I visited a consumer brand that sells garden and pool goods under its own name. It has no factory and will have this made under contract, 30,000 a year. It wants a corded robotic pool cleaner for private pools, with its own supply unit at the poolside, for owners who are tired of vacuuming by hand.

**The work**
- It cleans floor, walls and waterline on its own, down to 3 m, in chlorinated water and strong sun.
- It covers at least 10 m a minute and moves at least 12 m³ of water an hour.
- It catches grit down to 0.2 mm and holds 6 litres of debris before it needs emptying.

**The owner**
- Debris comes out from above, without tools.
- The robot is hauled out full of water by its handle, which must stand a pull of 500 N.
- It is stored on a shelf bay 550 mm deep, 520 mm wide and 260 mm high, with the handle folded.
- Robot and supply together, without the cable, weigh no more than 13 kg.
- A coloured light on the robot shows its state from the poolside.

**Electrics**
- Mains is 100 to 240 V.
- Only 28 V may go down the cable, at no more than 140 W.
- Everything live in the robot is sealed to IP68 at 3 m. The supply only has to stand splashes.

**The brand's own points**
- Retailers get different accent colours from one production line, so the colour must be a late choice.
- Independent repair shops do the service. They must be able to change brushes and worn drive parts with hand tools, without opening anything that keeps water out.

How it is built, and by whom, is open.

# The design

**What holds it on a wall**

Three load cases follow from the brief. At 3 m the water presses on anything dry with 1000 × 9.81 × 3 = 29 kPa. The handle takes 500 N. On a wall, only the pump holds the robot there. Twelve cubic metres an hour is 3.3 L/s; through a 60 mm outlet (28 cm²) it leaves at 1.2 m/s and pushes back with 3.3 × 1.2 = 4 N. Suction under the body adds some. The robot may therefore weigh only a few newtons in water, and I trim it to about 2 N with foam at both ends, in the handle and in the rollers.

The jet must press both axles, so the pump stands upright in the middle and blows out of the top. A pump at one end, with one large basket at the other, would load one axle only. A basket under the pump fails on height: even over the whole 323 × 217 mm between flanks and rollers, 6 litres are 86 mm deep. Motor, impeller and outlet take another 166 mm, and the floor with its clearance 18, which makes 270 against 260 allowed. So there are two baskets, fore and aft of the pump.

Water enters by two floor slots of 150 × 22 mm, at 3.3 L/s / 66 cm² = 0.5 m/s. It lifts a silicone flap, which keeps the dirt in when the pump stops, and passes a 180 micron mesh. I could seal the shell and lids, but those seams are long and the owner opens them. Instead a deck closes the tub inside, with a collar round each basket. Shell and lids are then only covers.

**Rollers that are brushes, wheels and bumpers**

Separate tracks and brushes would need two sets of running gear. Four finned roller halves, 98 mm across, do both jobs, with a sponge ring on each for grip on tile. They reach 221 mm from the centre and the shell 218, so a roller meets the wall first and climbs.

One motor per side drives two halves, and the robot steers by their difference. From the drive shaft to each roller is 176 mm, which a gear train would fill with wheels running in grit. A toothed belt spans it, and it runs 16 mm or more clear of the floor.

- Speed: 3100 rpm through 5 × 4 × 3 = 60 gives 52 rpm. Pulleys of 29 and 39 teeth and the 98 mm roller make that 0.2 m/s.
- Force: 1.5 N m on a 23.1 mm pitch radius pulls the belt with 65 N, and 130 N at the 3 N m current limit. At the rollers 65 × 31 / 49 = 41 N a side is left, before losses. Weight in water and drag need under 10 N, so grip sets the limit. The rest is for dragging fins and for the waterline, where each litre out of the water adds 10 N.
- Gears: at 3 N m the last wheel's teeth carry 118 N, or 118 / (10 × 1 × 0.4) = 29 MPa, under half of the 65 or so at which acetal yields. Tooth fatigue in the warm box must still be calculated.

The belt is a 20 mm wide HTD 5M with aramid cords, which bear flexing in water. Two 43 mm idlers press on its back and wrap it 121 degrees round the drive pulley. Each sits on an eccentric bush that goes on a hexagonal post twelve ways, so the belt goes on slack and is tightened without a slide or spring.

At the rollers' outer ends the belt's two spans pull almost parallel, about 275 N at a stall by estimate. That is too much for a plastic ball bearing of this bore. The acetal pulley's hub therefore runs directly on the 8 mm stainless axle, at 275 / (8.2 × 14) = 2.4 MPa. The lightly loaded inner ends keep plastic ball bearings, which run wet. So does the drive pulley's outer end, but there I estimate some 200 N at a stall: it needs a plain bearing too, which isn't in the model yet.

**One dry box**

Separate housings for three motors and the electronics would mean four sealed covers and wet leads between them. One box, 280 × 82 × 125 mm, holds them all. Three shafts leave it through lip seals and two sockets sit in its roof. Screws go into blind bosses or outside the cover's seal. Taken as a plain strip between floor and roof, its long wall sees 0.029 × 124² / 8 / (3.8² / 6) = 23 MPa. Glass-filled PP breaks near 80 MPa and takes that briefly; outside ribs and the end walls lower it, but by how much, and whether the wall creeps over hours at 3 m, needs a sum of its own.

The pump motor can lose 19 W. In still air its 0.022 m² of surface would need 19 / (10 × 0.022) = 86 K. An aluminium plate on its face passes through the roof and gives the heat to the pump's inflow.

The impeller has a 50 mm lead. At 2800 rpm without slip it would move 2.3 m/s × 27 cm² = 22 m³/h, so 12 asks for a little over half of that.

In plain running the robot draws 3.9 A, and 4.7 A with both tracks stalled. The controller slows the pump before 4.8 A. A potted 28 V, 5 A converter in the supply box covers it.

**Hands, cable and colours**

The handle turns on 20 mm acetal pivots, held between chassis and deck. Each bearing cap runs on round its two screws, so the pull crosses the 2.5 mm deck sheet only right under the screws' heads. Four screws share it, 125 N each. Foam in the bar should stand the handle up in water, clear of the walls.

Each lid has a latch that clicks under the shell; raised further, it lifts the lid. The basket's whole bottom drops open for rinsing.

The floating cable's aramid core ends in a moulded bush, clamped to the chassis, so a pull never reaches the plug. There is no swivel; the controller counts turns and undoes them. Leads inside the boxes have loops, so they can be plugged in with the box open.

Two strips and two nose inserts carry the accent colour. They snap on from outside and hide the screws behind them.

**Making and assembling 30,000**

At this volume nearly every piece is injection moulded, with walls mostly about 2.5 mm and drafted faces. Most outside pieces are ASA for the sun, the tub and deck ABS, stiff or sealed pieces glass-filled PP or nylon, running pieces mostly acetal. Flank posts cost the chassis slides, but allow screwing from outside. The output shafts and pump plate are turned, the motor pinions sintered, the axles cut from bright bar. Motors, bearings, seals, belts, plugs and converter are bought.

The chassis gets its centre supports, floor, end floats, fascias and their inserts, though a coloured insert can wait until the very end, since it goes in from outside. The closed motor box drops in, the cable is clamped, then handle, deck and shell go on. Axles, rollers, belts and idlers follow, then side frames and covers. Impeller, duct, baskets and lids finish the top. For service, a strip, three cover screws and a side frame give access to belt and rollers; the dry box stays shut.

**Check against the brief**

- Size: met, 497 × 465 × 228 mm folded for a bay of 550 × 520 × 260, and at most 537 mm long with the longer body that the debris needs.
- Mass: met by estimate as drawn, 11.5 kg of the 13 allowed, with the supply and without the cable. If all of it grew with the body, from 442 to 482 mm over the rollers, it would be 12.5 kg, so the longer robot must be weighed.
- Speed: met by calculation, 11.8 m a minute against 10.
- Grit: met at the 180 micron mesh for all that comes up the floor slots. The 0.3 mm gaps round the baskets and the 0.6 mm gaps round the two drive hubs draw in a little unfiltered water from under the covers. Grit of 0.2 mm passes them, so that part stays open until soft lips are added there.
- Debris: **missed**. Each basket holds about 2.4 L, 4.8 L in all, because the tub's ends arch over the rollers. The body must grow by 20 mm at each end: 250 × 150 × 20 mm adds 0.75 L to each basket, which makes 6.3 L and still fits the shelf, but moves rollers, belts and floats. That is only 5% over, so a longer basket must be filled and measured. Shell, fascias, lids, side frames, handle, belt length and trim have yet to be worked out for the longer body. The model that follows doesn't have it, and can't be released without it.
- Flow, and holding on walls and at the waterline: to be tested, as is finding its own way, once the controller has its software. The trim is narrow, and trapped air upsets it, so the owner must rock the robot until the bubbles stop, and the manual must say so. Without suction, 4 N of jet would hold the 4 N of weight that the foam in ends and handle leaves only at a grip coefficient of 1. A foam ring of 63 mL in each roller therefore lifts another 4 × 0.063 × 0.85 × 9.81 = 2.1 N, which brings the weight to about 2 N and the coefficient to 0.5, before drag; trapped air then upsets it sooner. The rings sit low, but the 0.7 L of foam in the ends lies some 100 mm higher and should keep the robot upright. Sand at 2.65 kg/L does too: 0.3 kg of it in the baskets weighs 1.8 N in water and undoes nearly all of that gain, so the wall must be tried with such a load. By this sum it then needs a grip coefficient of nearly 1 again, and would probably slip on wet tile: unless measured suction makes up for it, the outlet must be narrowed for a harder jet.
- 3 m depth, IP68 and the splash-proof supply: to be tested.
- Handle at 500 N: to be tested. I estimate 26 MPa in the deck's caps, where ABS yields near 40; the bar is only 16 mm deep at the grip, so its bending must be worked out first.
- Mains, 28 V and 140 W: met, the converter takes 100 to 240 V, and 4.8 A at most makes 28 × 4.8 = 134 W.
- Emptying without tools: met.
- State light: drawn, but whether 2 W a bar can be read from the poolside in strong sun is to be tested. One lamp in the front nose would be out of sight when the robot faces away, so each nose has a light bar, whose curved ends show from the side too. The second one costs another opening in the shell, 0.1 A and a branch in the lamp's lead, which lies in the water and so is moulded in, to IP68 like the strips. A handle that hasn't floated up partly hides the rear bar.
- Late colours: met, strips and inserts can both go on last.
- Repair without opening seals: met for brushes, belts, pulleys and idlers, though the snapped strip has to be levered off and replaced. Missed for the gears, which run in the dry box. I therefore make that box a spare part, which shops buy closed and exchange whole; it is a dear spare, shell, deck and both belt drives come off first, and the exchange has to be tried with hand tools. It also parts the two sealed plugs on the box's roof, so to the letter the gears stay a miss. The brand must be asked whether a whole exchange will do; if not, the gears must move to a housing outside the seal.
- Chlorine and sun: to be tested over a season. The plain hubs will wear, and the idlers' bushes can take up the slack.

One more trade-off: a handle still folded back stands 55 mm beyond the rear roller and would touch a wall first. Whether it always floats up in time is also to be tested.

design.py (build123d, millimetres) builds the pieces and their assembly, and ends with product, the parts list, where each made piece names the folder of its shop programs. Its other words: bodies: what moves as one, the first standing still; joins: how the copies of a body hold; joints: a tree, each at 0 in the pose drawn; stops: copies that meet at the end of a range; couples: gears, screws, belts and cables; rolls: how it runs on the floor; cables: drawn only; order: each copy with the way it comes from, and how far; show: about six seconds of the product at work; along: threaded on before the wire is fixed; beside: lies by the product; limbs: a latch, tab or flap that bends as part of its piece; yearly: how many are made in a year; spec: the ratings, loads, sizes and flows of such a product; drives: what moves each axis. Part 1 of 4:

FILE: design.py
"""Corded robotic pool cleaner with its poolside supply. x across, y along (the front is -y), z up, the pump axis at x = y = 0."""
import math
from functools import cache
from itertools import accumulate

from build123d import *


WALL = 2.5
DRAFT = 1
SEAM = 0.4  # each piece stands back so far from a seam's middle
SCREW_D, PILOT_D, CLEAR_D, BOSS_D = 3.5, 2.8, 3.9, 7.6  # thread-forming screws and their holes
SMALL_SCREW_D, SMALL_PILOT_D, SMALL_CLEAR_D = 2.9, 2.3, 3.2
LONG_SCREW_D, LONG_PILOT_D, LONG_CLEAR_D = 4.2, 3.4, 4.7
PRESS = 0.08  # interference of moulded press fits, on the diameter; shoulders hold each of them both ways
BEAD = 0.35  # of ring snaps
STUD_D, STUD_HOLE_D, STUD_HEAD = 3, 3.2, (5.2, 1.5)  # heat-staked studs
LEG_W, LEG_T, LEG_L, LEG_BARB = 6, 1.4, 8, 0.55  # snap legs of the trims that hide screws

# Top shell: a quarter of each ring (x, y, z) from the flank round to the nose, lowest ring first
HOOD_RINGS = [
    [(185, 0, 108), (185, 50, 108), (185, 102, 108), (184, 153, 108), (180, 200, 108), (155, 224, 108), (118, 235, 108), (66, 241, 108), (0, 243, 108)],
    [(183, 0, 163), (183, 50, 163), (183, 100, 163), (181, 150, 163), (175, 191, 162), (149, 212, 158), (113, 223, 155), (64, 229, 153), (0, 231, 152)],
    [(179, 0, 189), (179, 48, 189), (178, 95, 188), (175, 138, 186), (165, 175, 180), (139, 194, 175), (106, 208, 171), (60, 217, 169), (0, 219.5, 169)],
    [(172, 0, 204), (171, 46, 204), (168, 88, 202), (161, 124, 199), (149, 151, 195), (127, 180, 187), (100, 199, 181), (57, 210.5, 178), (0, 214, 177)],
    [(168, 0, 214), (167, 45, 214), (163, 85, 213), (155, 120, 212), (144, 146, 211), (123, 174, 205), (96, 194, 199), (55, 205, 195), (0, 209, 193)],
    [(160, 0, 236), (159, 43, 236), (155, 81, 236), (147, 114, 236), (136, 139, 236), (115, 164, 236), (89, 182, 236), (51, 191, 236), (0, 194, 236)],
]
SHELL_WALL, SHELL_BLEND, SKIRT_Z = 2.8, 5, 116
BROW_Y, BROW_Z, BROW_R, BROW_LEAN = 218, 171, 372, 11  # the leaning arc that ends the shell front and rear, 3 behind the rollers' reach
# Deck: y, the crest's x, heights at the middle, the crest, x = 105, 135 and 200, and the depth of the lids' scoop
DECK_ROWS = [(0, 83, 228, 226.5, 221.5, 218, 212.5, 0), (40, 82, 227.7, 226.2, 221.3, 218, 212.5, 0), (80, 80, 226, 224.6, 220, 217, 212, 1.6),
             (120, 76, 221.8, 220.8, 216.5, 214.8, 211.3, 4), (160, 70, 213.2, 212.7, 210, 209.3, 208.5, 5), (200, 64, 198, 197.6, 197, 198.3, 201, 5.5),
             (240, 58, 177, 177, 178, 182, 189, 5.5)]
LATCH_SCOOP, NOSE_SCOOP = 0.4, 0.25  # the share of the scoop that runs on over the latch and the shell's nose
LID_RING = [(161, 0), (160, 35), (157.5, 67), (152, 97), (141, 124), (125, 144), (104, 157), (70, 166), (35, 169.5), (0, 170.5)]
LID_SEAM = [(135.5, 0), (135.5, 35), (135.5, 65), (134.5, 88), (128, 110), (116, 126), (98, 139), (70, 148), (35, 152), (0, 153)]
SEAM_Z = 204  # where the seams are narrowest
CENTRE_HALF, EAR_Y = 42, 67
LID_HINGE_Y, LATCH_HINGE_Y, HINGE_Z = 61, 74, 211.5
HINGE_PIN_D, HINGE_PIN_L, HINGE_SEAT_D, LID_PIN_X, LATCH_PIN_X = 3, 26, 2.91, 130.8, 129.2
LID_OPEN, LATCH_OPEN = 105.4, 112
HORN_X, HORN_T = 135.3, 3.6  # the filter deck's horns carry the lids
LEDGE_Z = 189  # underside of the ledge that carries the lid and takes the catch
CATCH_Y, CATCH_ROOT_Z, CATCH_BARB, CATCH_BEND = 156, 205, 1.7, 7
LIP_Y, LATCH_FOOT_X = 166, 37  # the lid's lips
FINGER_R, FINGER_DEPTH = 27, 18.5  # leaves a fingertip 12 x 12 under the latch
LAMP_LINE, LAMP_HEIGHT = [(0, 181.5), (45, 182), (85, 185), (120, 189.5)], 7
LAMP_Y, LAMP_R = 212, 190  # the arc that it follows, seen from above
GRILLE_R, GRILLE_TOP, GRILLE_VANES, COVER_SCREW_X = 32, 225.5, 16, 52

# Fascia: half outlines (x, z) of its mouth and of its floor, on arcs about one centre
FASCIA_MOUTH = [(0, 131), (35, 131), (64, 130), (86, 119), (107, 110), (135, 107), (162, 108), (170, 117), (170, 140), (168, 163), (158, 171), (135, 170), (95, 167.5), (45, 165.5), (0, 165)]
FASCIA_FLOOR = [(0, 142), (35, 142), (62, 141), (85, 131), (107, 122), (130, 120), (150, 121), (158, 128), (159, 143), (158, 160), (150, 167), (130, 167), (92, 165), (45, 163.5), (0, 163)]
FASCIA_Y, FASCIA_R, FASCIA_DEPTH = 215, 314, 15
FLOAT_SIZE, FLOAT_Z = (190, 54), 155  # with the rollers' floats it leaves the robot about 2 N heavy in water, light enough for its jet to hold it on a wall
FASCIA_POSTS = [(-105, 144), (-40, 152), (40, 152), (105, 144)]
FASCIA_PLAY = (0.8, 0.45, 0.45, 0.8)  # the inner posts locate it
INSERT_LEGS = [(side * x, z, turn) for side in (-1, 1) for x, z, turn in ((68, 159, 0), (68, 145, 180), (124, 161, 0), (124, 126, 180))]  # barb up or down

# Side cover: half outlines (y, z) at its open edge and where it turns into its face
COVER_EDGE = [(0, 21), (70, 21), (132, 21), (173, 24), (194, 38), (201, 57), (192, 78), (179, 100), (164, 126), (146, 143), (120, 151), (97, 147), (78, 138), (52, 130), (0, 128)]
COVER_FACE = [(0, 26), (68, 26), (124, 26), (158, 30), (173, 42), (176, 58), (166, 78), (152, 97), (137, 115), (124, 126), (110, 128), (96, 122), (80, 113), (52, 108), (0, 108)]
COVER_STEPS = [(185.5, 0), (203, 0.1), (215, 0.22), (221, 0.42), (225, 0.68), (229, 1), (234, 1.45)]  # x, share of the way from edge to face
HALF_WIDTH, COVER_CROWN_Z, COVER_CROWN_R = 232, 64, 270
COVER_NOTCH_X, COVER_NOTCH_Z = 212, 89
STRIP_L, STRIP_H, STRIP_Z = 270, 14, 68
STRIP_LEGS = [(side * y, STRIP_Z + up, turn) for side in (-1, 1) for y, up, turn in ((25, -2.5, 180), (75, 2.5, 0), (122, -2.5, 180))]
COVER_SCREWS, COVER_SEAT_X, COVER_SPIGOT_X = [(y, STRIP_Z) for y in (-100, 0, 100)], 224, 213  # under the trim strip
PANEL_LINE = [(0, 119), (69, 119), (69, 143), (58, 160), (38, 166), (0, 166)]
PANEL_X, DIAMOND = 183, (15, 11)
PANEL_SCREWS, PANEL_RESTS, PANEL_FLANGE = [(-60, 124.5), (60, 124.5)], [(-54, 148), (54, 148)], 2  # behind the side cover
CABLE_D, CABLE_Z = 14, 140
CABLE_HOLE_D, BUSH_COLLAR_D, BUSH_NECK_D, BUSH_STEPS = 27, 34, 16, (163.6, 168, 174, 179)  # the motor plug passes the hole
ANCHOR_X, ANCHOR_T, ANCHOR_SCREWS = BUSH_STEPS[2] - 0.2, 3.5, [(-22, CABLE_Z), (22, CABLE_Z)]

# Handle
PIVOT_Z, PIVOT_D, HANDLE_DROOP = 180, 20, 0.4
HANDLE_UP, HANDLE_OVER = 90 + HANDLE_DROOP, 182.7  # it has no stop upright: it swings on with the pull, until its arms lie on the side covers' front humps
FOOT_Y, FOOT_DROP = 120, 30  # folded back, it rests on the rear humps by a foot under each arm
PIVOT_SQUARE, PIVOT_FROM_X, PIVOT_END_X = 13, 165.1, 204
KEY_R, KEY_W, KEY_X, KEY_PLAY, PIVOT_BOSS_X = 17, 6, (168.6, 172.8), 0.7, 175.7  # the key runs in a slot and keeps the pivot in its bearing; it takes no torque
KEY_ROOF_Z = PIVOT_Z + KEY_W / 2 + 1.5
ARM_TIP_R, BAR_HALF_H = 19, 34
ARM_IN_X, ARM_SEAM_X, ARM_OUT_X = 195, 203, 217
BAR_IN_Y, BAR_SEAM_Y, BAR_OUT_Y = 242, 265, 276
GRIP_HALF, GRIP_Y, GRIP_PLAY, GRIP_STUDS = 80, 260, 0.25, (-55, 0, 55)
BAR_SCREWS_X, ARM_SCREWS_Y, WELL_DEPTH = (-182, -119, 119, 182), (90, 185), 12.5
WELL_SIZES = [(10.6, 7.4), (11.6, 10)]  # the inner and the outer screw wells, wide and high
FLOAT_X = sum(BAR_SCREWS_X[2:]) / 2
VENT_D, FLOOD_Y = 6, 24  # holes by which the handle floods and drains

# Rollers. Turning pieces are drawn along their own z, which counts from the robot's middle plane
ROLLER_Y, ROLLER_R = 172, 49
FIN_ROWS, FIN_T, FIN_ROOT_R, FIN_STEP, FIN_SLIT = 18, 2, 30, 22.5, 1.2
SLEEVE_FROM, SLEEVE_TO, SLEEVE_GRIP = 3.5, 179, 1
SPONGE_FROM, SPONGE_TO, SPONGE_T, SPONGE_GRIP = 138, 164, 6, 1.2
TUBE_R = (26, 27.6)  # outside, at the inner and the outer end
ROLLER_FLOAT = (11, 132, 172.5)  # inner radius, which leaves the pulley's vents free, from, to; the four lift 2.1 N
AXLE_D, AXLE_HALF, AXLE_PLAY, AXLE_CHAMFER = 8, 218, 0.03, 0.5
WET_BEARING, IDLER_BEARING = (8, 22, 7), (20, 32, 7)  # 608 and 6804
WET_SEAT = WET_BEARING[1] - PRESS
INNER_BEARING_X, OUTER_BEARING_X = 5, 202
PLAIN_BORE, PLAIN_LAND, PLAIN_MOUTH, PLAIN_HUB_D = AXLE_D + 0.2, 14, 9.4, 13  # each roller pulley's hub is a plain bearing under the belt, and runs wet on the axle
PLAIN_HUB_TO = OUTER_BEARING_X + WET_BEARING[2]
PULLEY_RIBS, PULLEY_VENT_R, PULLEY_VENT_D = 6, 9, 4
END_PLAY = (0.4, 1.2)  # of each roller, inside and outside: the mouldings scatter by 0.5 and grow by 0.4 in the sun

# Belt drive, for HTD belts 920-5M-20
BELT_FROM, BELT_TO, BELT_PITCH, BELT_TOOTH = 187, 207, 5, 2.06
BELT_LAND, BELT_BACK = 0.57, 1.17  # inside and outside the pitch line
TOOTH_ROOT_W, TOOTH_W, TOOTH_FLANK, GAP_DEPTH = 3.6, 3.05, 0.6, 2.16  # the HTD 5M form: a tooth is round beyond its flank; the pulleys' gaps are so deep
ROLLER_TEETH, DRIVE_TEETH, PULLEY_RIM = 39, 29, 2.2
DRIVE_Z = 84
IDLER_Y, IDLER_Z, IDLER_R, IDLER_WALL = 49, 90.3, 21.5, 1.8
ECCENTRIC, POST_HEX, JOURNAL_D = 2.5, 9.2, 13.2  # the idlers' bushes go on twelve ways, and so set the belt's length by 5 each way
FRAME_X, FRAME_T = 213, 3
IDLER_POSTS, HUMP_SCREWS = ([(-y, z), (y, z)] for y, z in ((IDLER_Y + ECCENTRIC, IDLER_Z), (112, 126)))
FRAME_POSTS, HUMP_PAD_X, HUMP_SEAT_X = [(y, z) for y in (-84, 84) for z in (48, 92)], 181, 185.2
POST_X, FRAME_POST_X, POST_FLOOR = 181, 188, 3  # where the chassis' posts end
FRAME_SOCKET_D, FRAME_SLOT = 10.5, 0.6

# Chassis
TUB_WALL, TUB_Z, TUB_HALF_W = 3.5, 18, 165
TUB_LINE = [(112, 18), (113, 66), (122, 83), (138, 98), (153, 104), (154.7, PIVOT_Z)]  # (y, z) of the end wall, which arches over the roller
TUB_CORNER = [(200, 124), (124, 162)]  # the line that cuts off each corner behind the fascia
TUB_TOP, FASCIA_NECK_Y = TUB_LINE[-1][1], 166
LUG_X, PIVOT_SCREW_Y, PIVOT_CAP_HALF, PIVOT_WELL = 170, 27, 33.5, (7.6, 9)  # each cap of the handle's bearings runs on round its two screws, which sit in wells
DECK_LUGS = [*[(LUG_X, y, 0) for y in (-95, -PIVOT_SCREW_Y, PIVOT_SCREW_Y, 95)], *[(x, 157, 90) for x in (-70, 70)]]  # and the same turned; the way that each stands out
COLLAR_Z, COLLAR_GAP, COLLAR_T, HATCH = 172, 0.3, 2, (78, 37)  # the filter deck's collars round the baskets; half its hatch for the duct
BASE_T, BASE_SCREWS = 3, [(x, y) for x in (-154, 154) for y in (-99, -62, 62, 99)]
INTAKE_X, INTAKE_Y, INTAKE_L, INTAKE_W, INTAKE_TOP = -35, 84.5, 150, 22, 44
DRAIN_X, DRAIN_Y, DRAIN_R = 88, 81.5, 22
SUPPORT_T, SUPPORT_TOP = 3.6, 62

# Basket: z, half length, outer y, corner; its inner wall is at BASKET_Y
BASKET_ROWS = [(31, 120.5, 105, 6), (72, 125, 106, 6), (114, 129.5, 145, 17), (200, 131.5, 147, 18)]
BASKET_Y, BASKET_WALL, BASKET_LIFT, BASKET_OUT = 63, 2, 200, 450
DOOR_HINGE, KNUCKLE_R, KNUCKLE_T, DOOR_OPEN = (124.8, 34.5), 3.3, 3, 93.6  # (x, z) of the door's pin
DOOR_RIM_L, DOOR_RIM_H = 226, 10  # two rims stiffen the door, and hold the basket's long walls in when the mesh clogs
DOOR_RIMS = [(BASKET_Y + 0.1, BASKET_Y + 1.6), (BASKET_ROWS[0][2] + 0.3, BASKET_ROWS[0][2] + 2.1)]  # their y; the inner one passes the filter deck's collar
TAB_W, TAB_ROOT_Z, TAB_CATCH_Z, TAB_BEND = 20, 33, 47, 5.5  # the thumb tab that lets the door drop
FLAP_SIZE, FLAP_AT, FLAP_T, FLAP_R = (INTAKE_L + 6, 31.5), (INTAKE_X, INTAKE_Y - 1), 1, 4

# Sealed motor unit
BOX_X, BOX_Y, BOX_Z, BOX_TOP, BOX_WALL = 140, 41, 30, 154.5, 3.8
FLANGE_W, FLANGE_T, LID_T = 11.5, 4, 3.5
FLANGE_SCREWS = [(x, y) for x in (-124, -62, 0, 62, 124) for y in (-47.5, 47.5)] + [(x, y) for x in (-146.5, 146.5) for y in (-20, 20)]
BOX_FEET = [(x, y) for x in (-155, 155) for y in (-38, 38)]
STAGES = [(0.6, 16, 80), (0.8, 17, 68), (1, 17, 51)]  # module, pinion, wheel: 60 to 1
LAY_Z = DRIVE_Z + STAGES[2][0] * sum(STAGES[2][1:]) / 2
MOTOR_Z = DRIVE_Z - STAGES[0][0] * sum(STAGES[0][1:]) / 2
GEAR_X, OUTPUT_WIDE = (102.5, 108, 116), 10  # where the three wheels begin; the last one's teeth see 29 MPa at the current limit
CASE_R, CASE_LOW_Z, CASE_FROM, CASE_TO = 31.5, 66, 99, 133.5
CASE_EARS = [(y, z) for y in (-27, 27) for z in (48, 139)]
HANGER_X, HANGER_Y, HANGER_T, HANGER_TOP = 88, 27, 3, 164  # the gear units hang from blind bosses in the roof
DRIVE_MOTOR_D, DRIVE_MOTOR_L, MOTOR_FACE_X, MOTOR_PCD = 42, 48, 96, 30
ROTOR_SHAFT, PINION_BORE = (4, 1.5), (4.04, 1.52)  # diameter, and the flat from the axis; retaining compound fills the gap
SHAFT_D, SHAFT_TAIL_D, SHAFT_END_D, COLLAR_D, SHAFT_SQUARE, SHAFT_PIN_X, CROSS_PIN_D = 10, 5, 8, 12, 8, 153, 3
SHAFT_STEPS = (96.5, 115.5, 124, 126, 159)  # tail, gear seat, collar, bearing and seal, end
SHAFT_BEARING, TAIL_BEARING = (10, 19, 5), (5, 11, 5)  # 6800 and 685
DRIVE_SEAL, PUMP_SEAL, DRIVE_SEAL_X, PUMP_SEAL_Z = (10, 22, 7), (8, 19, 7), 139.5, 153.5
PUMP_D, PUMP_L, PUMP_FACE_Z, PUMP_LUG, PUMP_PILOT = 63, 80, 142, 27, (22, 2.5)
PLATE_D, PLATE_SHOULDER_Z, PLATE_TOP, PLATE_HOLE_D, ROOF_BORE = 62, 146, 161, 11, 50  # the pump plate leads the motor's heat into the water
PLATE_GROOVE, PLATE_CORD = (46.8, 148.6, 151.3), 2  # for an O-ring 46 x 2: diameter, from, to
IMPELLER_R, IMPELLER_Z, IMPELLER_H, BLADE_SWEEP, BLADE_PITCH = 30, 186, 18, 100, 50
DUCT_R, DUCT_FROM, DUCT_TO, DUCT_LEGS, DUCT_FOOT_Z = 31, 180, 217, [(52, 24), (-52, -24)], 165
SOCKET_X, SOCKET_FLAT, LEAD_Z, LEAD_D, LAMP_LEAD_D = 52, 7, 166, 7, 4
DESICCANT_SIZE, DESICCANT_AT = (36, 10, 34), (-70, 27.5, BOX_Z)
CONTROL_PLUGS, PLUG_H = {"supply": (26, 27), "pump": (0, -27), "right": (39, 0), "left": (-39, 0), "lamp": (-26, 27)}, 7
BOARD_SIZE, BOARD_HOLES, BOARD_Z, BOARD_T = (90, 68), (82, 60), 37, 1.6

# Supply box, drawn lying on its back: x across, y up its face, z toward the viewer
SUPPLY_RIM = [(0, 0), (35, 1), (66, 6), (92, 21), (107, 47), (110, 90), (110, 140), (107, 185), (97, 206), (74, 214), (36, 215), (0, 215)]
SUPPLY_PANEL = [(0, 16), (27, 17), (52, 21), (74, 30), (88, 48), (86, 75), (74, 103), (60, 125), (47, 140), (33, 148), (17, 152), (0, 153)]
SUPPLY_BACK = [(0, 15), (28, 15), (55, 17), (74, 25), (83, 45), (85, 75), (84, 105), (79, 128), (68, 141), (48, 146), (24, 147), (0, 147)]
SUPPLY_FRONT_H, SUPPLY_BACK_H, TOUCH_T = 36, 52, 2
SUPPLY_SLOT = [(46, 168), (60, 195)]  # half width and y at the carrying slot's throat
SUPPLY_SCREWS = [(x, y) for x in (-88, 88) for y in (38, 180)]
SUPPLY_PORT_Y, SUPPLY_PORT_Z, SUPPLY_PORT_X, PLUG_L = 87, -22, 107.5, 38
RIM_W, RIM_GROOVE, RIM_TONGUE, GASKET_D = 4.8, (1.2, 3.4, 2.4), 1, 2  # the groove: from, to (inward of the edge), depth
CLAMP_RISE, LEAD_SQUEEZE, WASHER_T = 1, 0.8, 1  # from the clamp's foot to the middle of the cord
CORD_CLAMP_X, CORD_CLAMP_Z = 78, SUPPLY_PORT_Z - CLAMP_RISE
SUPPLY_AT, SUPPLY_TURN, SUPPLY_LEAN = (318, -515, 1.3), 6, 12
CONVERTER_SIZE, CONVERTER_HOLES, CONVERTER_AT = (104, 76, 36), (116, 65), (0, 80, -42)  # potted in an aluminium case
PAD_Z, PAD_T = WALL - SUPPLY_BACK_H, 1  # a gap pad beds it on the back wall
KEY_BOARD_SIZE, KEY_BOARD_HOLES, KEY_BOARD_AT = (140, 50), (132, 42), (0, 68, 22.5)
KEYS = [(-47, 67, 38), (-4, 83, 14), (-4, 65, 14)]  # x, y, diameter
KEY_PLUGS = {"in": (-56, 58), "out": (-56, 78)}
COIL_AT, COIL_LOOPS = (453, -100), [(158, 30), (166, 20), (153, 7), (170, 7), (181, 19), (190, 32), (198, 20), (200, 7), (200, 7)]  # radius and height after each turn
INDICATORS = [(x, y) for y in (85, 67) for x in (14, 26, 38)]

BOTH = (Rot(0, 0, 0), Rot(0, 0, 180))  # right and left, or rear and front
SIDE, END = Plane.YZ, Plane.XZ  # sketches in (y, z) that rise along +x, and in (x, z) that rise along -y


def lean(height, degrees=DRAFT):
    return abs(height) * math.tan(math.radians(degrees))


def turned(*profile):
    """A solid of revolution about z, from its (r, z) outline."""
    return Solid.revolve(Face(Wire.make_polygon([(r, 0, z) for r, z in profile])), 360, Axis.Z)


def rod(d, z0, z1, draft=0):
    """A round boss or hole, d across at z0, that narrows by its draft toward z1."""
    return turned((0, z0), (d / 2, z0), (d / 2 - math.copysign(lean(z1 - z0, abs(draft)), draft), z1), (0, z1))


def bore(d, mouth, floor, lead_in, draft=0):
    """A hole with a chamfer at its mouth."""
    return turned((0, mouth), (d / 2 + lead_in, mouth), (d / 2, mouth + math.copysign(lead_in, floor - mouth)), (d / 2 - lean(floor - mouth, draft), floor), (0, floor))


def stud(z0, z1, staked):
    """It passes through a wall that ends at z1, and is heat-staked over it; as moulded it is straight."""
    head_d, head_h, tip_d = STUD_HEAD[0], math.copysign(STUD_HEAD[1], z1 - z0), STUD_D - 2 * lean(z1 - z0, 0.55)
    if not staked:
        return rod(STUD_D, z0, z1 + head_h * (head_d / tip_d) ** 2, 0.55)
    return turned((0, z0), (STUD_D / 2, z0), (tip_d / 2, z1), (head_d / 2, z1), (head_d / 2, z1 + head_h), (0, z1 + head_h))


def outline(points, z=0, r=0):
    wire = Wire.make_polygon([(u, v, z) for u, v in points])
    return Face(wire).fillet_2d(r, wire.vertices()).outer_wire() if r else wire


def prism(points, z0, z1, r=0):
    return Solid.extrude(Face(outline(points, z0, r)), (0, 0, z1 - z0))


def tapered(points, z0, z1, r=0, draft=DRAFT):
    """A prism that narrows by its draft toward z1."""
    g = math.copysign(lean(z1 - z0, abs(draft)), draft)
    return Solid.make_loft([outline(points, z0, r), outline(shrunk(points, 1.4 * g), z1, r and r - g)], ruled=True)


def block(xs, ys, zs, r=0, draft=0):
    """A box with corners of radius r, sized at zs[0], that narrows by its draft toward zs[1]."""
    (x0, x1), (y0, y1) = sorted(xs), sorted(ys)
    corners = lambda g: [(x0 + g, y0 + g), (x1 - g, y0 + g), (x1 - g, y1 - g), (x0 + g, y1 - g)]
    if not draft:
        return prism(corners(0), *zs, r)
    g = math.copysign(lean(zs[1] - zs[0], abs(draft)), draft)
    return Solid.make_loft([outline(corners(0), zs[0], r), outline(corners(g), zs[1], r and r - g)], ruled=True)


def snap_leg():
    """It stands on z = 0 and points down, with its barb toward +y."""
    side = [(-LEG_T - 0.1, 3), (0.05 - LEG_T, -LEG_L - 3), (-0.5, -LEG_L - 3), (LEG_BARB, -LEG_L - 0.6), (LEG_BARB, -LEG_L), (0, -LEG_L), (0, 3)]
    return SIDE * prism(side, -5, 5) & block(span(LEG_W / 2), span(5), (3, -LEG_L - 3), draft=0.55)


def leg_socket(wall, top):
    """The sleeve that a leg clicks behind, or with no wall the hole in it."""
    return block(span(LEG_W / 2 + 0.2 + wall), (-LEG_T - LEG_BARB - 0.3 - wall, 0.05 + wall), (0.05 - LEG_L, top), draft=-0.6)


def span(half, middle=0):
    return middle - half, middle + half


def corners_of(size):
    return [(x * size[0] / 2, y * size[1] / 2) for x in (-1, 1) for y in (-1, 1)]


def mirrored(half):
    """The whole outline, from a half that begins and ends on its axis."""
    return [*half, *[(-p[0], *p[1:]) for p in half[-2:0:-1]]]


def quartered(quarter):
    """The whole outline, from the quarter between +x and +y; it begins at a corner."""
    half = [*[(p[0], -p[1], *p[2:]) for p in quarter[:0:-1]], *quarter]
    whole = mirrored(half)
    return whole[4:] + whole[:4]


def shrunk(points, by):
    """A closed outline moved inward."""
    turn = math.copysign(1, sum(a[0] * b[1] - a[1] * b[0] for a, b in zip(points, points[1:] + points[:1])))
    out = []
    for a, p, b in zip(points[-1:] + points, points, points[1:] + points[:1]):
        way = ((Vector(*p) - Vector(*a)).normalized() + (Vector(*b) - Vector(*p)).normalized()).normalized()
        out.append((p[0] - turn * by * way.Y, p[1] + turn * by * way.X))
    return out


def between(a, b, share):
    return [tuple(u + (v - u) * share for u, v in zip(p, q)) for p, q in zip(a, b)]


def level(points, z):
    return [(u, v, z) for u, v in points]


def lofted(rings, ruled=False, pace=None):
    """A solid through closed smooth curves; the first and the last are flat."""
    pace = pace or rings[len(rings) // 2]
    run = [0, *accumulate(math.dist(a, b) for a, b in zip(pace, pace[1:] + pace[:1]))]
    return Solid.make_loft([Wire([Edge.make_spline([Vector(*p) for p in ring], periodic=True, parameters=run)]) for ring in rings], ruled)


def eased(rings, count):
    """Rings at even steps, on curves that pass through the given ones and never overshoot them."""
    rows = [[c for p in ring for c in p] for ring in rings]
    steps = [math.sqrt(math.dist(a, b)) for a, b in zip(rows, rows[1:])]
    rates = [[(v - u) / h for u, v in zip(a, b)] for a, b, h in zip(rows, rows[1:], steps)]
    slopes = [rates[0], *([2 * p * q / (p + q) if p * q > 0 else 0 for p, q in zip(a, b)] for a, b in zip(rates, rates[1:])), rates[-1]]
    out = []
    for i in range(count):
        s, k = i * sum(steps) / (count - 1), 0
        while k < len(steps) - 1 and s > steps[k]:
            s, k = s - steps[k], k + 1
        t, h = s / steps[k], steps[k]
        row = [(1 + 2 * t) * (1 - t) ** 2 * a + t * (1 - t) ** 2 * h * p + t * t * (3 - 2 * t) * b + t * t * (t - 1) * h * q
               for a, b, p, q in zip(rows[k], rows[k + 1], slopes[k], slopes[k + 1])]
        out.append([tuple(row[j:j + 3]) for j in range(0, len(row), 3)])
    return out


def skin(rings, inset=0, count=14, pace=None):
    """A sculpted solid through rings that run anticlockwise and rise along z, or the room inside a wall of that thickness."""
    grid = [[Vector(*p) for p in ring] for ring in eased(rings, count)]
    moved = []
    for k, ring in enumerate(grid):
        below, above, points = grid[max(k - 1, 0)], grid[min(k + 1, count - 1)], []
        for i, p in enumerate(ring):
            along = (ring[(i + 1) % len(ring)] - p).normalized() + (p - ring[i - 1]).normalized()
            out = along.cross(above[i] - below[i]).normalized()
            if k in (0, count - 1):
                out = Vector(out.X, out.Y, 0) / (out.X ** 2 + out.Y ** 2)
            points.append(tuple(p - out * inset))
        moved.append(points)
    return lofted(moved, pace=pace or [tuple(p) for p in grid[count // 2]])


# ---------------------------------------------------------------- shell, lids and lamp

@cache
def hood(inset=0):
    return skin([quartered(ring) for ring in HOOD_RINGS], inset, 20)


@cache
def deck(drop=0, scoop=0):
    """All that lies under the top surface, with its crowned middle and its two crests."""
    wires = []
    for y, crest_x, middle, crest, z105, z135, z200, depth in [(-r[0], *r[1:]) for r in DECK_ROWS[:0:-1]] + DECK_ROWS:
        at = lambda x, z: Vector(x, y, z - drop)
        foot_x, foot = crest_x - 12, crest + (middle - crest) * 0.3 - depth * scoop
        edges = [Edge.make_line(at(-200, 90), at(200, 90)), Edge.make_line(at(200, 90), at(200, z200)),
                 Edge.make_spline([at(200, z200), at(135, z135), at(105, z105), at(crest_x, crest)], parameters=[0, 65, 95, 122]),
                 Edge.make_line(at(crest_x, crest), at(foot_x, foot)),
                 Edge.make_spline([at(foot_x, foot), at(0, middle - depth * scoop), at(-foot_x, foot)], parameters=[0, 1, 2]),
                 Edge.make_line(at(-foot_x, foot), at(-crest_x, crest)),
                 Edge.make_spline([at(-crest_x, crest), at(-105, z105), at(-135, z135), at(-200, z200)], parameters=[0, 27, 57, 122]),
                 Edge.make_line(at(-200, z200), at(-200, 90))]
        wires.append(Wire(edges))
    return Solid.make_loft(wires)


@cache
def seam_wall(inner, inset, draft):
    """The upright solid inside the lids' outer ring or inner seam; a positive draft narrows it upward."""
    line = quartered(LID_SEAM if inner else LID_RING)
    slope = math.tan(math.radians(draft))
    return lofted([level(shrunk(line, inset + (z - SEAM_Z) * slope), z) for z in (180, 234)], True, line)


def finger_bowl(grow=0):
    return Pos(0, LID_RING[-1][1] - 11, 210) * turned((0, -FINGER_DEPTH - grow), (FINGER_R - 8 + grow * 0.7, -FINGER_DEPTH - grow),
                                                       (FINGER_R + grow, -3 - grow / 2), (FINGER_R + 5 + grow, 8), (0, 8))


def arch(r_root, r_tip, x0, x1, foot):
    """The rim round the handle's pivot, or the opening in it."""
    def wire(r, x):
        top = Edge.make_three_point_arc((x, r, PIVOT_Z), (x, 0, PIVOT_Z + r), (x, -r, PIVOT_Z))
        return Wire([top, *Wire.make_polygon([(x, -r, PIVOT_Z), (x, -r, foot), (x, r, foot), (x, r, PIVOT_Z)], close=False).edges()])
    return Solid.make_loft([wire(r_root, x0), wire(r_tip, x1)], True)


@cache
def lamp_slot(grow=0, draft=0):
    """The light bar's outline, drawn out along y; its draft narrows it toward the front."""
    def wire(g, depth):
        line = [(x + g * (x == LAMP_LINE[-1][0]), z) for x, z in LAMP_LINE]
        top, low = ([Vector(s * (x - cut * (x > 100)), z + up, depth(x)) for s, part in ((-1, line[:0:-1]), (1, line)) for x, z in part]
                    for up, cut in ((LAMP_HEIGHT / 2 + g, 0), (-LAMP_HEIGHT / 2 - g, 3)))
        pace = [s * x for s, part in ((-1, LAMP_LINE[:0:-1]), (1, LAMP_LINE)) for x, _ in part]
        return Wire([Edge.make_spline(top, parameters=pace), Edge.make_line(top[-1], low[-1]), Edge.make_spline(low[::-1], parameters=pace), Edge.make_line(low[0], top[0])])
    if not draft:
        return END * Solid.extrude(Face(wire(grow, lambda x: 150)), (0, 0, 100))
    g, front = lean(12, draft), lambda x: LAMP_Y - x * x / (2 * LAMP_R)
    return END * Solid.make_loft([wire(grow + g, lambda x: 150), wire(grow + g, lambda x: front(x) - 12), wire(grow - g, lambda x: front(x) + 12), wire(grow - g, lambda x: 250)], True)


def brow(inset=0):
    return Pos(0, BROW_Y, BROW_Z) * Rot(-BROW_LEAN, 0, 0) * Pos(0, -BROW_R, 0) * Rot(0, 0, -90) * rod(2 * (BROW_R - inset), -250, 250)


def dome(inset, blend):
    """Hood and deck, blended where they meet."""
    solid = (hood(inset) & deck(inset, NOSE_SCOOP)).solid()
    flank = max(solid.faces(), key=lambda face: len(face.edges()))
    return solid.fillet(blend, [edge for edge in flank.edges() if edge.bounding_box().min.Z > PIVOT_Z])


def hump_pad(y):
    """A flat inside the shell's skirt, which a post of the chassis bears on."""
    return block((HUMP_PAD_X, 195), span(6, y), (SKIRT_Z, 150), draft=-0.55)


def flank_openings():
    """For the handle's pivot and the panel, open downward so that the shell goes on over them, and for its screws."""
    notch = [(y, z if z > CABLE_Z else SKIRT_Z - 5) for y, z in shrunk(mirrored(PANEL_LINE), -0.4)]
    return [arch(13.1, 13.5, 168, 190, CABLE_Z), SIDE * prism(notch, 172, 195), *[SIDE * Pos(y, z) * rod(CLEAR_D + 0.3, 175, 190) for y, z in HUMP_SCREWS]]


def make_top_shell():
    with BuildPart() as shell:
        add(dome(0, SHELL_BLEND))
        with Locations(*BOTH):
            add(arch(18.5, 15.8, 172, 188, PANEL_LINE[-1][1] - 3))
            add([SIDE * Pos(y, z) * rod(8.4, 180, HUMP_SEAT_X) for y, z in HUMP_SCREWS])  # screw seats
        add(dome(SHELL_WALL, SHELL_BLEND / 2), mode=Mode.SUBTRACT)
        add([end * hump_pad(y) & hood(1.2) for end in BOTH for y, _ in HUMP_SCREWS])
        add(block(span(250), span(300), (60, SKIRT_Z)), mode=Mode.SUBTRACT)
        for end in BOTH:
            add(end * brow(), mode=Mode.INTERSECT)
        # the well round the lids, with a finger notch at each end
        well = seam_wall(False, -SEAM - 2, -DRAFT) & deck(1.2, NOSE_SCOOP)
        add(well - deck(8))
        for end in BOTH:
            add(well & end * block(span(50), (150, 190), (LEDGE_Z, 215)))  # apron
            add(end * finger_bowl(WALL) & deck(1.6, NOSE_SCOOP) & end * block(span(50), (165, 200), (LEDGE_Z, 215)))
        add(seam_wall(False, -SEAM, -DRAFT), mode=Mode.SUBTRACT)
        with Locations(*BOTH):
            add(finger_bowl(), mode=Mode.SUBTRACT)
            # the lid's lips lie on two pads, and the latch catches under the notch's floor between them
            for xs in ((-48, -26), (26, 48)):
                add(block(xs, (161, 180), (LEDGE_Z, LEDGE_Z + WALL)) & seam_wall(False, -SEAM - 1, -DRAFT))
            add(SIDE * prism([(171.5, LEDGE_Z), (CATCH_Y + 0.5, LEDGE_Z), (CATCH_Y + 0.5, LEDGE_Z + 0.7), (CATCH_Y + 1.7, LEDGE_Z + WALL), (171.5, LEDGE_Z + WALL)], -12, 12))
            for opening in flank_openings():
                add(opening, mode=Mode.SUBTRACT)
            add(lamp_slot(0.15), mode=Mode.SUBTRACT)
    return shell.part


def make_light_bar():
    with BuildPart() as bar:
        add(lamp_slot(-0.05, DRAFT) & hood(-0.3))
        add(lamp_slot(2.5, DRAFT) & hood(SHELL_WALL + 0.05))  # flange
        add(hood(SHELL_WALL + 1.8), mode=Mode.SUBTRACT)
    return bar.part


def make_led_strip():
    with BuildPart() as strip:
        add(lamp_slot(-0.5) & hood(SHELL_WALL + 1.85))
        add(hood(SHELL_WALL + 3.4), mode=Mode.SUBTRACT)
    return strip.part


def make_centre_cover():
    with BuildPart() as cover:
        add(seam_wall(False, SEAM, DRAFT) & block(span(200), span(CENTRE_HALF - SEAM), (190, 240)) & deck())
        add(seam_wall(False, SEAM + 2, DRAFT) & deck(WALL), mode=Mode.SUBTRACT)
        add(deck(9), mode=Mode.SUBTRACT)
        for ys in ((-60, 2.6 - CENTRE_HALF), (CENTRE_HALF - 2.6, 60)):  # rebate that the lid's edge swings through
            add(deck(1) & block(span(LID_SEAM[0][0]), ys, (190, 240)), mode=Mode.SUBTRACT)
        for x, y in corners_of((2, 2)):  # the edge falls back where the lid's ears swing past
            add(block((x * HORN_X, x * 190), (y * (CENTRE_HALF - 1.3), y * 90), (222, 200), draft=DRAFT), mode=Mode.SUBTRACT)
        for y in span(CENTRE_HALF - 5):  # ribs, which a push on the cover brings down on the filter deck's horns
            add(block(span(HORN_X + 11), span(0.9, y), (230, 209), draft=0.5) & deck(1.2) - deck(8.5))
        add(turned((0, DUCT_TO + WALL), (GRILLE_R + 3, DUCT_TO + WALL), (GRILLE_R + 3.1, 223), (GRILLE_R + 6.5, 226.5), (0, 226.5)))
        add(turned((0, 210), (GRILLE_R + 0.2, 210), (GRILLE_R + 0.4, 224.5), (GRILLE_R + 5, 229), (0, 229)), mode=Mode.SUBTRACT)
        with Locations((COVER_SCREW_X, 0), (-COVER_SCREW_X, 0)):
            add(rod(10, 226, DUCT_TO, DRAFT))
            add(rod(6.4, 230, DUCT_TO + WALL, 0.5), mode=Mode.SUBTRACT)
            add(rod(SMALL_CLEAR_D, 210, 225), mode=Mode.SUBTRACT)
    return cover.part


def make_lid():
    """The rear lid; the front one is the same piece, turned."""
    behind = block(span(200), (CENTRE_HALF + SEAM, 200), (170, 240))
    with BuildPart() as lid:
        add(seam_wall(True, SEAM, DRAFT) & behind)
        add(seam_wall(False, SEAM + 0.5, DRAFT) & block(span(200), (CENTRE_HALF + SEAM, EAR_Y - 1.1), (170, 240)))
        add(deck(0, 1), mode=Mode.INTERSECT)
        hangers = [block(xs, (140, 160), (LEDGE_Z + WALL, 215)) for xs in ((-47, -28), (28, 47))]  # of the lips
        add(deck(10, 0.5) - hangers, mode=Mode.SUBTRACT)
        add(seam_wall(True, SEAM + WALL, DRAFT) & deck(WALL, 1), mode=Mode.SUBTRACT)
        for end in (1, -1):
            add(block((end * (LID_SEAM[0][0] - 0.4), end * 180), (30, 75), (200, 225), draft=0.5) & seam_wall(False, SEAM + 2.4, DRAFT) & deck(WALL, 1), mode=Mode.SUBTRACT)
            add(block(span(0.6, end * LID_SEAM[0][0]), (30, 75), (200, 225)) - deck(0.6, 1), mode=Mode.SUBTRACT)  # groove that carries the seam on
            add(block((end * 28, end * 47), (150, LIP_Y), (LEDGE_Z + WALL, LEDGE_Z + 2 * WALL)))  # lip
            add(block(span(0.8, end * LATCH_FOOT_X), (52, 150.5), (225, 200), draft=0.6) & deck(1.2, 1) - deck(7, 0.8))  # rib
        add(SIDE * Pos(LID_HINGE_Y, HINGE_Z) * rod(HINGE_SEAT_D, -170, 170) - block(span(128), span(200), (0, 300)), mode=Mode.SUBTRACT)
        add(SIDE * Pos(LATCH_HINGE_Y, HINGE_Z) * rod(HINGE_PIN_D + 0.2, -170, 170) - block(span(128), span(200), (0, 300)), mode=Mode.SUBTRACT)
    return lid.part


def make_lid_latch():
    """The bail that lies round the lid, holds its lips down and clicks under the shell. Raised, it lifts the lid."""
    with BuildPart() as latch:
        add(seam_wall(False, SEAM + 0.3, DRAFT) & block(span(200), (EAR_Y + 0.7, 200), (170, 240)) & deck(0, LATCH_SCOOP))
        add(seam_wall(True, -SEAM, -DRAFT), mode=Mode.SUBTRACT)
        add(deck(9, 0.2), mode=Mode.SUBTRACT)
        add(seam_wall(False, SEAM + 2.3, DRAFT) & deck(WALL, LATCH_SCOOP) - seam_wall(True, -SEAM - 2, -DRAFT), mode=Mode.SUBTRACT)
        add(block(span(12), (160, 180), (190, 215)) & deck(WALL + 0.3, LATCH_SCOOP), mode=Mode.SUBTRACT)  # room for a finger
        for end in (1, -1):  # its tails swing down past the shell
            add(block((end * 155.6, end * 170), (60, LATCH_HINGE_Y), (222, 200), draft=DRAFT), mode=Mode.SUBTRACT)
        for x in span(LATCH_FOOT_X):  # feet on the lid's lips
            add(block(span(1, x), (156.5, 164.5), (214, LEDGE_Z + 2 * WALL), draft=0.6) & deck(1.2, LATCH_SCOOP))
        hook = [(-1.6, CATCH_ROOT_Z + 5), (-1.25, LEDGE_Z - 4.5), (0, LEDGE_Z - 4.5),
                (CATCH_BARB, LEDGE_Z - 1.3), (CATCH_BARB, LEDGE_Z - 0.8), (0, LEDGE_Z + 0.2),
                (0, CATCH_ROOT_Z - 0.8), (CATCH_BARB + 0.1, CATCH_ROOT_Z - 0.7), (CATCH_BARB + 0.2, CATCH_ROOT_Z + 5)]
        add(SIDE * Pos(CATCH_Y, 0) * prism(hook, -7, 7))  # catch: its ramp lets go at a pull of about 18 N on the lip
        add(SIDE * Pos(LATCH_HINGE_Y, HINGE_Z) * rod(HINGE_SEAT_D, -170, 170), mode=Mode.SUBTRACT)
    return latch.part


def make_outlet_grille():
    with BuildPart() as grille:
        add(turned((GRILLE_R - 1.8, DUCT_TO), (GRILLE_R + 3, DUCT_TO), (GRILLE_R + 3, DUCT_TO + WALL), (GRILLE_R, DUCT_TO + WALL),
                   (GRILLE_R - 0.2, GRILLE_TOP), (GRILLE_R - 2.2, GRILLE_TOP)))
        add(turned((0, GRILLE_TOP), (9, GRILLE_TOP), (9, GRILLE_TOP - 3), (0, GRILLE_TOP - 3)))
        with BuildSketch(Plane.XY.offset(GRILLE_TOP - 3)):
            with BuildLine(mode=Mode.PRIVATE) as vane:
                ThreePointArc((8, 0.6), (19, 4), (29, 10.6))
                Line((29, 10.6), (29.6, 9.4))
                ThreePointArc((29.6, 9.4), (19.5, 2.8), (8, -0.7))
                Line((8, -0.7), (8, 0.6))
            with PolarLocations(0, GRILLE_VANES):
                add(Face(Wire(vane.edges())))
        extrude(amount=3)
    return grille.part


# ---------------------------------------------------------------- fascias, side covers and flank panels

def fascia_arc(depth):
    """All that lies behind the fascia's front by more than depth."""
    return Pos(0, FASCIA_R - FASCIA_Y, 0) * Rot(0, 0, 90) * rod(2 * (FASCIA_R - depth), 60, 220)

@cache
def funnel(grow=0):
    mouth, floor = mirrored(FASCIA_MOUTH), mirrored(FASCIA_FLOOR)
    rings = []
    for share in (-0.1, 1.25):
        line = shrunk(between(mouth, floor, share), -grow)
        radius = FASCIA_R - share * FASCIA_DEPTH
        rings.append([(x, z, math.sqrt(radius ** 2 - x * x) - FASCIA_R + FASCIA_Y) for x, z in line])
    return END * lofted([[(x, z, 130) for x, z, _ in rings[1]], *rings[::-1], [(x, z, 240) for x, z, _ in rings[0]]], True, mouth)


def fascia_floor_y(x):
    return math.sqrt((FASCIA_R - FASCIA_DEPTH) ** 2 - x * x) - FASCIA_R + FASCIA_Y


INSERT_PLACES = [END.location * Pos(x, z, fascia_floor_y(x)) * Rot(0, 0, turn) for x, z, turn in INSERT_LEGS]


def make_fascia():
    """The front one; the rear one is the same piece, turned"""
    behind = fascia_arc(FASCIA_DEPTH + 1)
    with BuildPart() as fascia:
        add(funnel(3) & fascia_arc(0) - fascia_arc(FASCIA_DEPTH + WALL))
        for x, z in FASCIA_POSTS:  # hollow posts reach back to the chassis; the insert hides their screws
            add(END * Pos(x, z) * rod(12.4, FASCIA_NECK_Y - 2, 215, -0.55) & behind)
        for place in INSERT_PLACES:
            add(place * leg_socket(1.6, 3) & behind)
        add(funnel() - fascia_arc(FASCIA_DEPTH), mode=Mode.SUBTRACT)
        for (x, z), play in zip(FASCIA_POSTS, FASCIA_PLAY):
            with Locations(END.location * Pos(x, z)):
                add([bore(BOSS_D + play, FASCIA_NECK_Y - 2, FASCIA_NECK_Y, 0.5), rod(SCREW_D + play, 160, 170), rod(8, FASCIA_NECK_Y + WALL, 215, -0.55)], mode=Mode.SUBTRACT)
        add([place * leg_socket(0, 3) for place in INSERT_PLACES], mode=Mode.SUBTRACT)
    return fascia.part


def make_fascia_insert():
    line = shrunk(mirrored(FASCIA_FLOOR), 0.6)
    with BuildPart() as insert:
        add(END * lofted([level(line, 140), level(line, 215)], True, mirrored(FASCIA_MOUTH)) & fascia_arc(FASCIA_DEPTH - WALL) - fascia_arc(FASCIA_DEPTH))
        add([place * snap_leg() & fascia_arc(FASCIA_DEPTH - 1.2) for place in INSERT_PLACES])
    return insert.part


@cache
def cover_skin(inset=0):
    rings = [level(between(mirrored(COVER_EDGE), mirrored(COVER_FACE), share), x) for x, share in COVER_STEPS]
    return SIDE * skin(rings, inset, 12)


def cover_crown(inset=0):
    return Pos(HALF_WIDTH - COVER_CROWN_R, 0, COVER_CROWN_Z) * Rot(90, 0, 0) * Rot(0, 0, 180) * rod(2 * (COVER_CROWN_R - inset), -250, 250)


def strip_prism(grow, x0, x1):
    return SIDE * block(span(STRIP_L / 2 + grow), span(STRIP_H / 2 + grow, STRIP_Z), (x0, x1), STRIP_H / 2 - 1 + grow)


STRIP_SEAT_X = HALF_WIDTH - 1.2
STRIP_PLACES = [SIDE.location * Pos(y, z, STRIP_SEAT_X) * Rot(0, 0, turn) for y, z, turn in STRIP_LEGS]


def cover_notch():
    """The cover is open toward the rollers and the floor."""
    face = Face(outline([(170, 0), (COVER_NOTCH_X, 0), (COVER_NOTCH_X, COVER_NOTCH_Z), (186, COVER_NOTCH_Z + 1.5), (182, COVER_NOTCH_Z + 30), (170, COVER_NOTCH_Z + 30)], -250))
    return END * Solid.extrude(face.fillet_2d(7, face.vertices().filter_by(lambda v: abs(v.Y - COVER_NOTCH_Z) < 2)), (0, 0, 500))


def make_side_cover():
    with BuildPart() as cover:
        add(cover_skin() & cover_crown())
        add(block((170, COVER_STEPS[0][0] + 0.2), span(250), (0, 200)), mode=Mode.SUBTRACT)
        add(cover_skin(WALL) & cover_crown(WALL + 0.3), mode=Mode.SUBTRACT)
        add(cover_notch(), mode=Mode.SUBTRACT)
        for y, z in FRAME_POSTS:  # conical spigots in the side frame's hollow posts
            add(SIDE * Pos(y, z) * turned((3.2, COVER_SPIGOT_X), (4.1, COVER_SPIGOT_X), (4.8, FRAME_X + FRAME_T), (5, 235), (2.95, 235)) & cover_crown(1.2))
        add([SIDE * Pos(y, z) * rod(11.6, STRIP_SEAT_X, COVER_SEAT_X, DRAFT) for y, z in COVER_SCREWS])  # screw wells
        add([place * leg_socket(1.5, 0) for place in STRIP_PLACES])
        add(strip_prism(0.2, STRIP_SEAT_X, 240), mode=Mode.SUBTRACT)
        with Locations(*[SIDE.location * Pos(y, z) for y, z in COVER_SCREWS]):
            add([rod(7.6, STRIP_SEAT_X, COVER_SEAT_X + WALL, DRAFT), rod(CLEAR_D + 0.3, 220, 235)], mode=Mode.SUBTRACT)
        add([place * leg_socket(0, 1) for place in STRIP_PLACES], mode=Mode.SUBTRACT)
    return cover.part


def make_trim_strip():
    with BuildPart() as strip:
        add(strip_prism(0, STRIP_SEAT_X, HALF_WIDTH + 0.5))
        chamfer(faces().sort_by(Axis.X)[-1].edges(), 0.5)
        add([place * snap_leg() & strip_prism(0, 200, HALF_WIDTH) for place in STRIP_PLACES])
    return strip.part


def flank_panel(cable):
    face_x, (wide, high) = PANEL_X + 3.6, DIAMOND
    with BuildPart() as panel:
        add(SIDE * tapered(mirrored(PANEL_LINE), PANEL_X, face_x))
        add(SIDE * prism([(-75, 118), (75, 118), (75, 139), (50, 131), (-50, 131), (-75, 139)], PANEL_X + PANEL_FLANGE, 190), mode=Mode.SUBTRACT)  # behind the side cover
        diamond = lambda size, x: outline([(wide * size, 0), (0, high * size), (-wide * size, 0), (0, -high * size)], x)
        spots = [(i * wide / 2, CABLE_Z + j * high / 2) for i in range(-9, 10) for j in range(-1, 6) if (i + j) % 2 == 0 and not (cable and abs(i) == abs(j) == 1)]
        with Locations(*[SIDE.location * Pos(y, z) for y, z in spots]):
            add(Solid.make_loft([diamond(0.14, face_x - 1.4), diamond(0.44, face_x + 0.1)], True), mode=Mode.SUBTRACT)
        with Locations(*[SIDE.location * Pos(y, z) for y, z in PANEL_SCREWS]):
            add(rod(CLEAR_D, 180, 190), mode=Mode.SUBTRACT)
        for y, z in PANEL_RESTS:  # they stand on the chassis' wall
            add(SIDE * Pos(y, z) * (rod(8, PANEL_X, tub_x(z + 10), 0.6) - rod(4.6, tub_x(z), PANEL_X, 0.55)))
        if cable:  # the hole is open downward, so that the panel goes over the cable
            add(SIDE * Pos(0, CABLE_Z) * (rod(CABLE_D + 1.8, 195, 175, DRAFT) + block(span(CABLE_D / 2 + 0.3), (0, -30), (195, 175), draft=DRAFT)), mode=Mode.SUBTRACT)
    return panel.part


def make_cable_panel():
    return flank_panel(True)


def make_flank_panel():
    return flank_panel(False)


# ---------------------------------------------------------------- handle, drawn about its pivot

ARM_SLOPE = math.asin((BAR_HALF_H - ARM_TIP_R) / BAR_SEAM_Y)


def arm_half_height(y, inset=0):
    return (ARM_TIP_R - inset) / math.cos(ARM_SLOPE) + y * math.tan(ARM_SLOPE)


def arm_outline(inset, end_y, x, r=0):
    """The arm seen from the side: round at the pivot, growing toward the bar."""
    radius = ARM_TIP_R - inset
    y, z, high = -radius * math.sin(ARM_SLOPE), radius * math.cos(ARM_SLOPE), arm_half_height(end_y, inset)
    face = Face(Wire([Edge.make_three_point_arc((x, y, z), (x, -radius, 0), (x, y, -z)),
                      *Wire.make_polygon([(x, y, -z), (x, end_y, -high), (x, end_y, high), (x, y, z)], close=False).edges()]))
    return face.fillet_2d(r, face.vertices().group_by(Axis.Y)[-1]) if r else face


def arm_inside_x(y):
    return ARM_IN_X + 1.5 - lean(y, 0.6)


def grip_recess(grow, z, play=0):
    half, y = GRIP_HALF + grow - play, GRIP_Y + grow
    return prism([(-half - 3, 215), (half + 3, 215), (half, y), (-half, y)], -z, z, 13 + grow)


@cache
def handle_body(inset=0):
    """The inner moulding as a solid, or the room in it."""
    tip, root = ARM_IN_X + 1.5 + lean(70, 0.6) + inset, arm_inside_x(BAR_IN_Y) + inset
    with BuildPart() as body:
        extrude(arm_outline(inset, BAR_SEAM_Y + 12, -ARM_SEAM_X - 12), 2 * ARM_SEAM_X + 24, dir=(1, 0, 0))
        add(prism([(-tip, -70), (tip, -70), (root, BAR_IN_Y + inset), (-root, BAR_IN_Y + inset)], -50, 50, 14 + inset), mode=Mode.SUBTRACT)
        inner = edges().filter_by(lambda e: abs(e.center().X) < ARM_SEAM_X - 2 and e.center().Y < BAR_SEAM_Y and e.bounding_box().size.Y + e.bounding_box().size.X > 1)
        fillet(inner, 5 - inset)
        add(grip_recess(inset, 50), mode=Mode.SUBTRACT)
    return body.part


def bar_well(x, grow, depth):
    wide, high = (size / 2 + grow for size in WELL_SIZES[abs(x) > FLOAT_X])
    return END * Pos(x, 0) * block(span(wide), span(high), (4 - BAR_IN_Y, -BAR_IN_Y - depth), high - 0.3, DRAFT)


def make_handle_frame():
    with BuildPart() as frame:
        add(handle_body() & block(span(ARM_SEAM_X), (-40, BAR_SEAM_Y), span(50)))
        foot = [(FOOT_Y + y, up - FOOT_DROP) for y, up in ((-14, 6), (-6, 0), (6, 0), (14, 5))]
        add([SIDE * prism(foot, side * (ARM_SEAM_X - WALL), side * ARM_SEAM_X) for side in (1, -1)])
        add(handle_body(WALL), mode=Mode.SUBTRACT)
        for z in [side * (4.5 + 5.5 * k) for side in (-1, 1) for k in range(5)]:  # ribs behind the grip
            add(END * block(span(GRIP_HALF + 10), span(1.15, z), (-BAR_IN_Y, WALL + 0.5 - BAR_OUT_Y), draft=0.55) & handle_body(1.2))
        for x in BAR_SCREWS_X:
            add(bar_well(x, 2, WELL_DEPTH + WALL) & handle_body(1.2))
            add(bar_well(x, 0, WELL_DEPTH), mode=Mode.SUBTRACT)
            add(END * Pos(x, 0) * rod(CLEAR_D, -BAR_IN_Y, -BAR_IN_Y - 20), mode=Mode.SUBTRACT)
        with Locations(*[END.location * Pos(x, 0) for x in GRIP_STUDS]):
            add(rod(STUD_HOLE_D, -GRIP_Y + 1, -BAR_SEAM_Y), mode=Mode.SUBTRACT)
        for side in (1, -1):  # seats for the arm covers' bosses and the pivots
            face = Plane((0, 0, 0), (0, 1, 0), (side, 0, 0))
            for y in ARM_SCREWS_Y:
                add(face * Pos(y, 0) * rod(9, ARM_IN_X + 2, ARM_IN_X + 5))
                add(face * Pos(y, 0) * rod(CLEAR_D, 190, 210), mode=Mode.SUBTRACT)
            add(face * rod(22, ARM_IN_X + 3, PIVOT_END_X, DRAFT))
            add(face * block(span(PIVOT_SQUARE / 2), span(PIVOT_SQUARE / 2), (ARM_IN_X, PIVOT_END_X), 1.5), mode=Mode.SUBTRACT)
            add(face * Pos(FLOOD_Y, 0) * rod(VENT_D, 190, 210), mode=Mode.SUBTRACT)
    return frame.part


@cache
def arm_cover_body(inset=0):
    start = ARM_SEAM_X - (1 if inset else 0)
    with BuildPart() as body:
        extrude(arm_outline(inset, BAR_OUT_Y - inset, start, 10 - inset), 24, dir=(1, 0, 0), taper=1.5)
        split(bisect_by=Plane((ARM_OUT_X - inset, BAR_OUT_Y, 0), z_dir=(1, -0.007, 0)), keep=Keep.BOTTOM)
        fillet(faces().sort_by(Axis.X)[-1].edges(), 9 - inset)
    return body.part


def make_arm_cover():
    hollow = arm_cover_body(1.2) + block((ARM_IN_X, ARM_SEAM_X + 1), (-14, 230), span(14))
    with BuildPart() as cover:
        add(arm_cover_body())
        add(arm_cover_body(WALL), mode=Mode.SUBTRACT)
        for y, x0 in [(0, PIVOT_END_X), *[(y, ARM_IN_X + 5) for y in ARM_SCREWS_Y]]:  # bosses
            add(SIDE * Pos(y, 0) * rod(BOSS_D, x0, 230, -0.5) & hollow)
            add(SIDE * Pos(y, 0) * rod(PILOT_D, x0, ARM_OUT_X - 3.4), mode=Mode.SUBTRACT)
        for angle in (0, 90):  # ribs that bear round the pivot's square hole
            add(SIDE * Rot(0, 0, angle) * block(span(11), span(0.9), (ARM_OUT_X, PIVOT_END_X), draft=0.6) & hollow - SIDE * rod(6, 190, 230))
        add(block((200, 230), (8, 216), span(0.8), 0.5) - arm_cover_body(0.6) - block((190, 210), span(300), span(50)), mode=Mode.SUBTRACT)  # styling groove
    return cover.part


def make_handle_back():
    with BuildPart() as back:
        extrude(arm_outline(0, BAR_OUT_Y, -ARM_SEAM_X, 10), 2 * ARM_SEAM_X, dir=(1, 0, 0))
        add(block(span(250), (-40, BAR_SEAM_Y), span(50)), mode=Mode.SUBTRACT)
        extrude(arm_outline(WALL, BAR_OUT_Y - WALL, -250, 10 - WALL), 500, dir=(1, 0, 0), mode=Mode.SUBTRACT)
        with Locations(*[END.location * Pos(x, 0) for x in BAR_SCREWS_X]):
            add(rod(BOSS_D, -BAR_IN_Y - 15, 1 - BAR_OUT_Y, -0.5))
            add(rod(PILOT_D + 0.1, -BAR_IN_Y - 15, WALL - BAR_OUT_Y, 0.55), mode=Mode.SUBTRACT)
        with Locations(*[END.location * Pos(x, z) for x in span(GRIP_HALF + 5) for z in span(18.2)]):  # the air leaves by these as the robot sinks
            add(rod(VENT_D, -BAR_SEAM_Y, -BAR_OUT_Y - 1), mode=Mode.SUBTRACT)
    return back.part


def make_handle_grip(staked=True):
    with BuildPart() as grip:
        add(grip_recess(0, arm_half_height(GRIP_Y) + 2, GRIP_PLAY))
        add(grip_recess(-2, 50, GRIP_PLAY), mode=Mode.SUBTRACT)
        add(block(span(120), (200, BAR_IN_Y), span(50)), mode=Mode.SUBTRACT)
        add(Solid.extrude(arm_outline(0, BAR_OUT_Y, -100), (200, 0, 0)), mode=Mode.INTERSECT)
        with Locations(*[END.location * Pos(x, 0) for x in GRIP_STUDS]):
            add(stud(-GRIP_Y, -GRIP_Y - WALL, staked))
    return grip.part


# ---------------------------------------------------------------- supply box

def supply_rings(face, height, hollow):
    """From the rim, over a shoulder and a hollow blend, to the flat face."""
    rim, face = mirrored(SUPPLY_RIM), mirrored(face)
    blend = [(x, y, 11 + (height - 11) * (hollow if y > 140 else 0.6 - (0.6 - hollow) * max(0, y - 95) / 45)) for x, y in between(rim, face, 0.55)] if height > 40 else level(between(rim, face, 0.55), 11 + (height - 11) * hollow)
    return [level(shrunk(rim, -0.4), -4), level(shrunk(rim, 0.6), 6), level(shrunk(rim, 4.5), 11.5), blend, level(shrunk(face, -2.5), height - 1.5), level(shrunk(face, 2.5), height + 3)]


def slot_outline(grow, z):
    (low_x, low_y), (top_x, top_y) = SUPPLY_SLOT
    low, top = (low_x + grow * 0.7, low_y - grow), (top_x + grow * 1.6, top_y + grow)
    return outline([(-low[0], low[1]), low, top, (-top[0], top[1])], z, 6 + grow * 0.6)


def carry_slot(grow, flare):
    return Solid.make_loft([slot_outline(grow + more, z) for more, z in ((-0.2, -5), (0.3, 5), (flare, 14), (flare + 3, 60))], True)
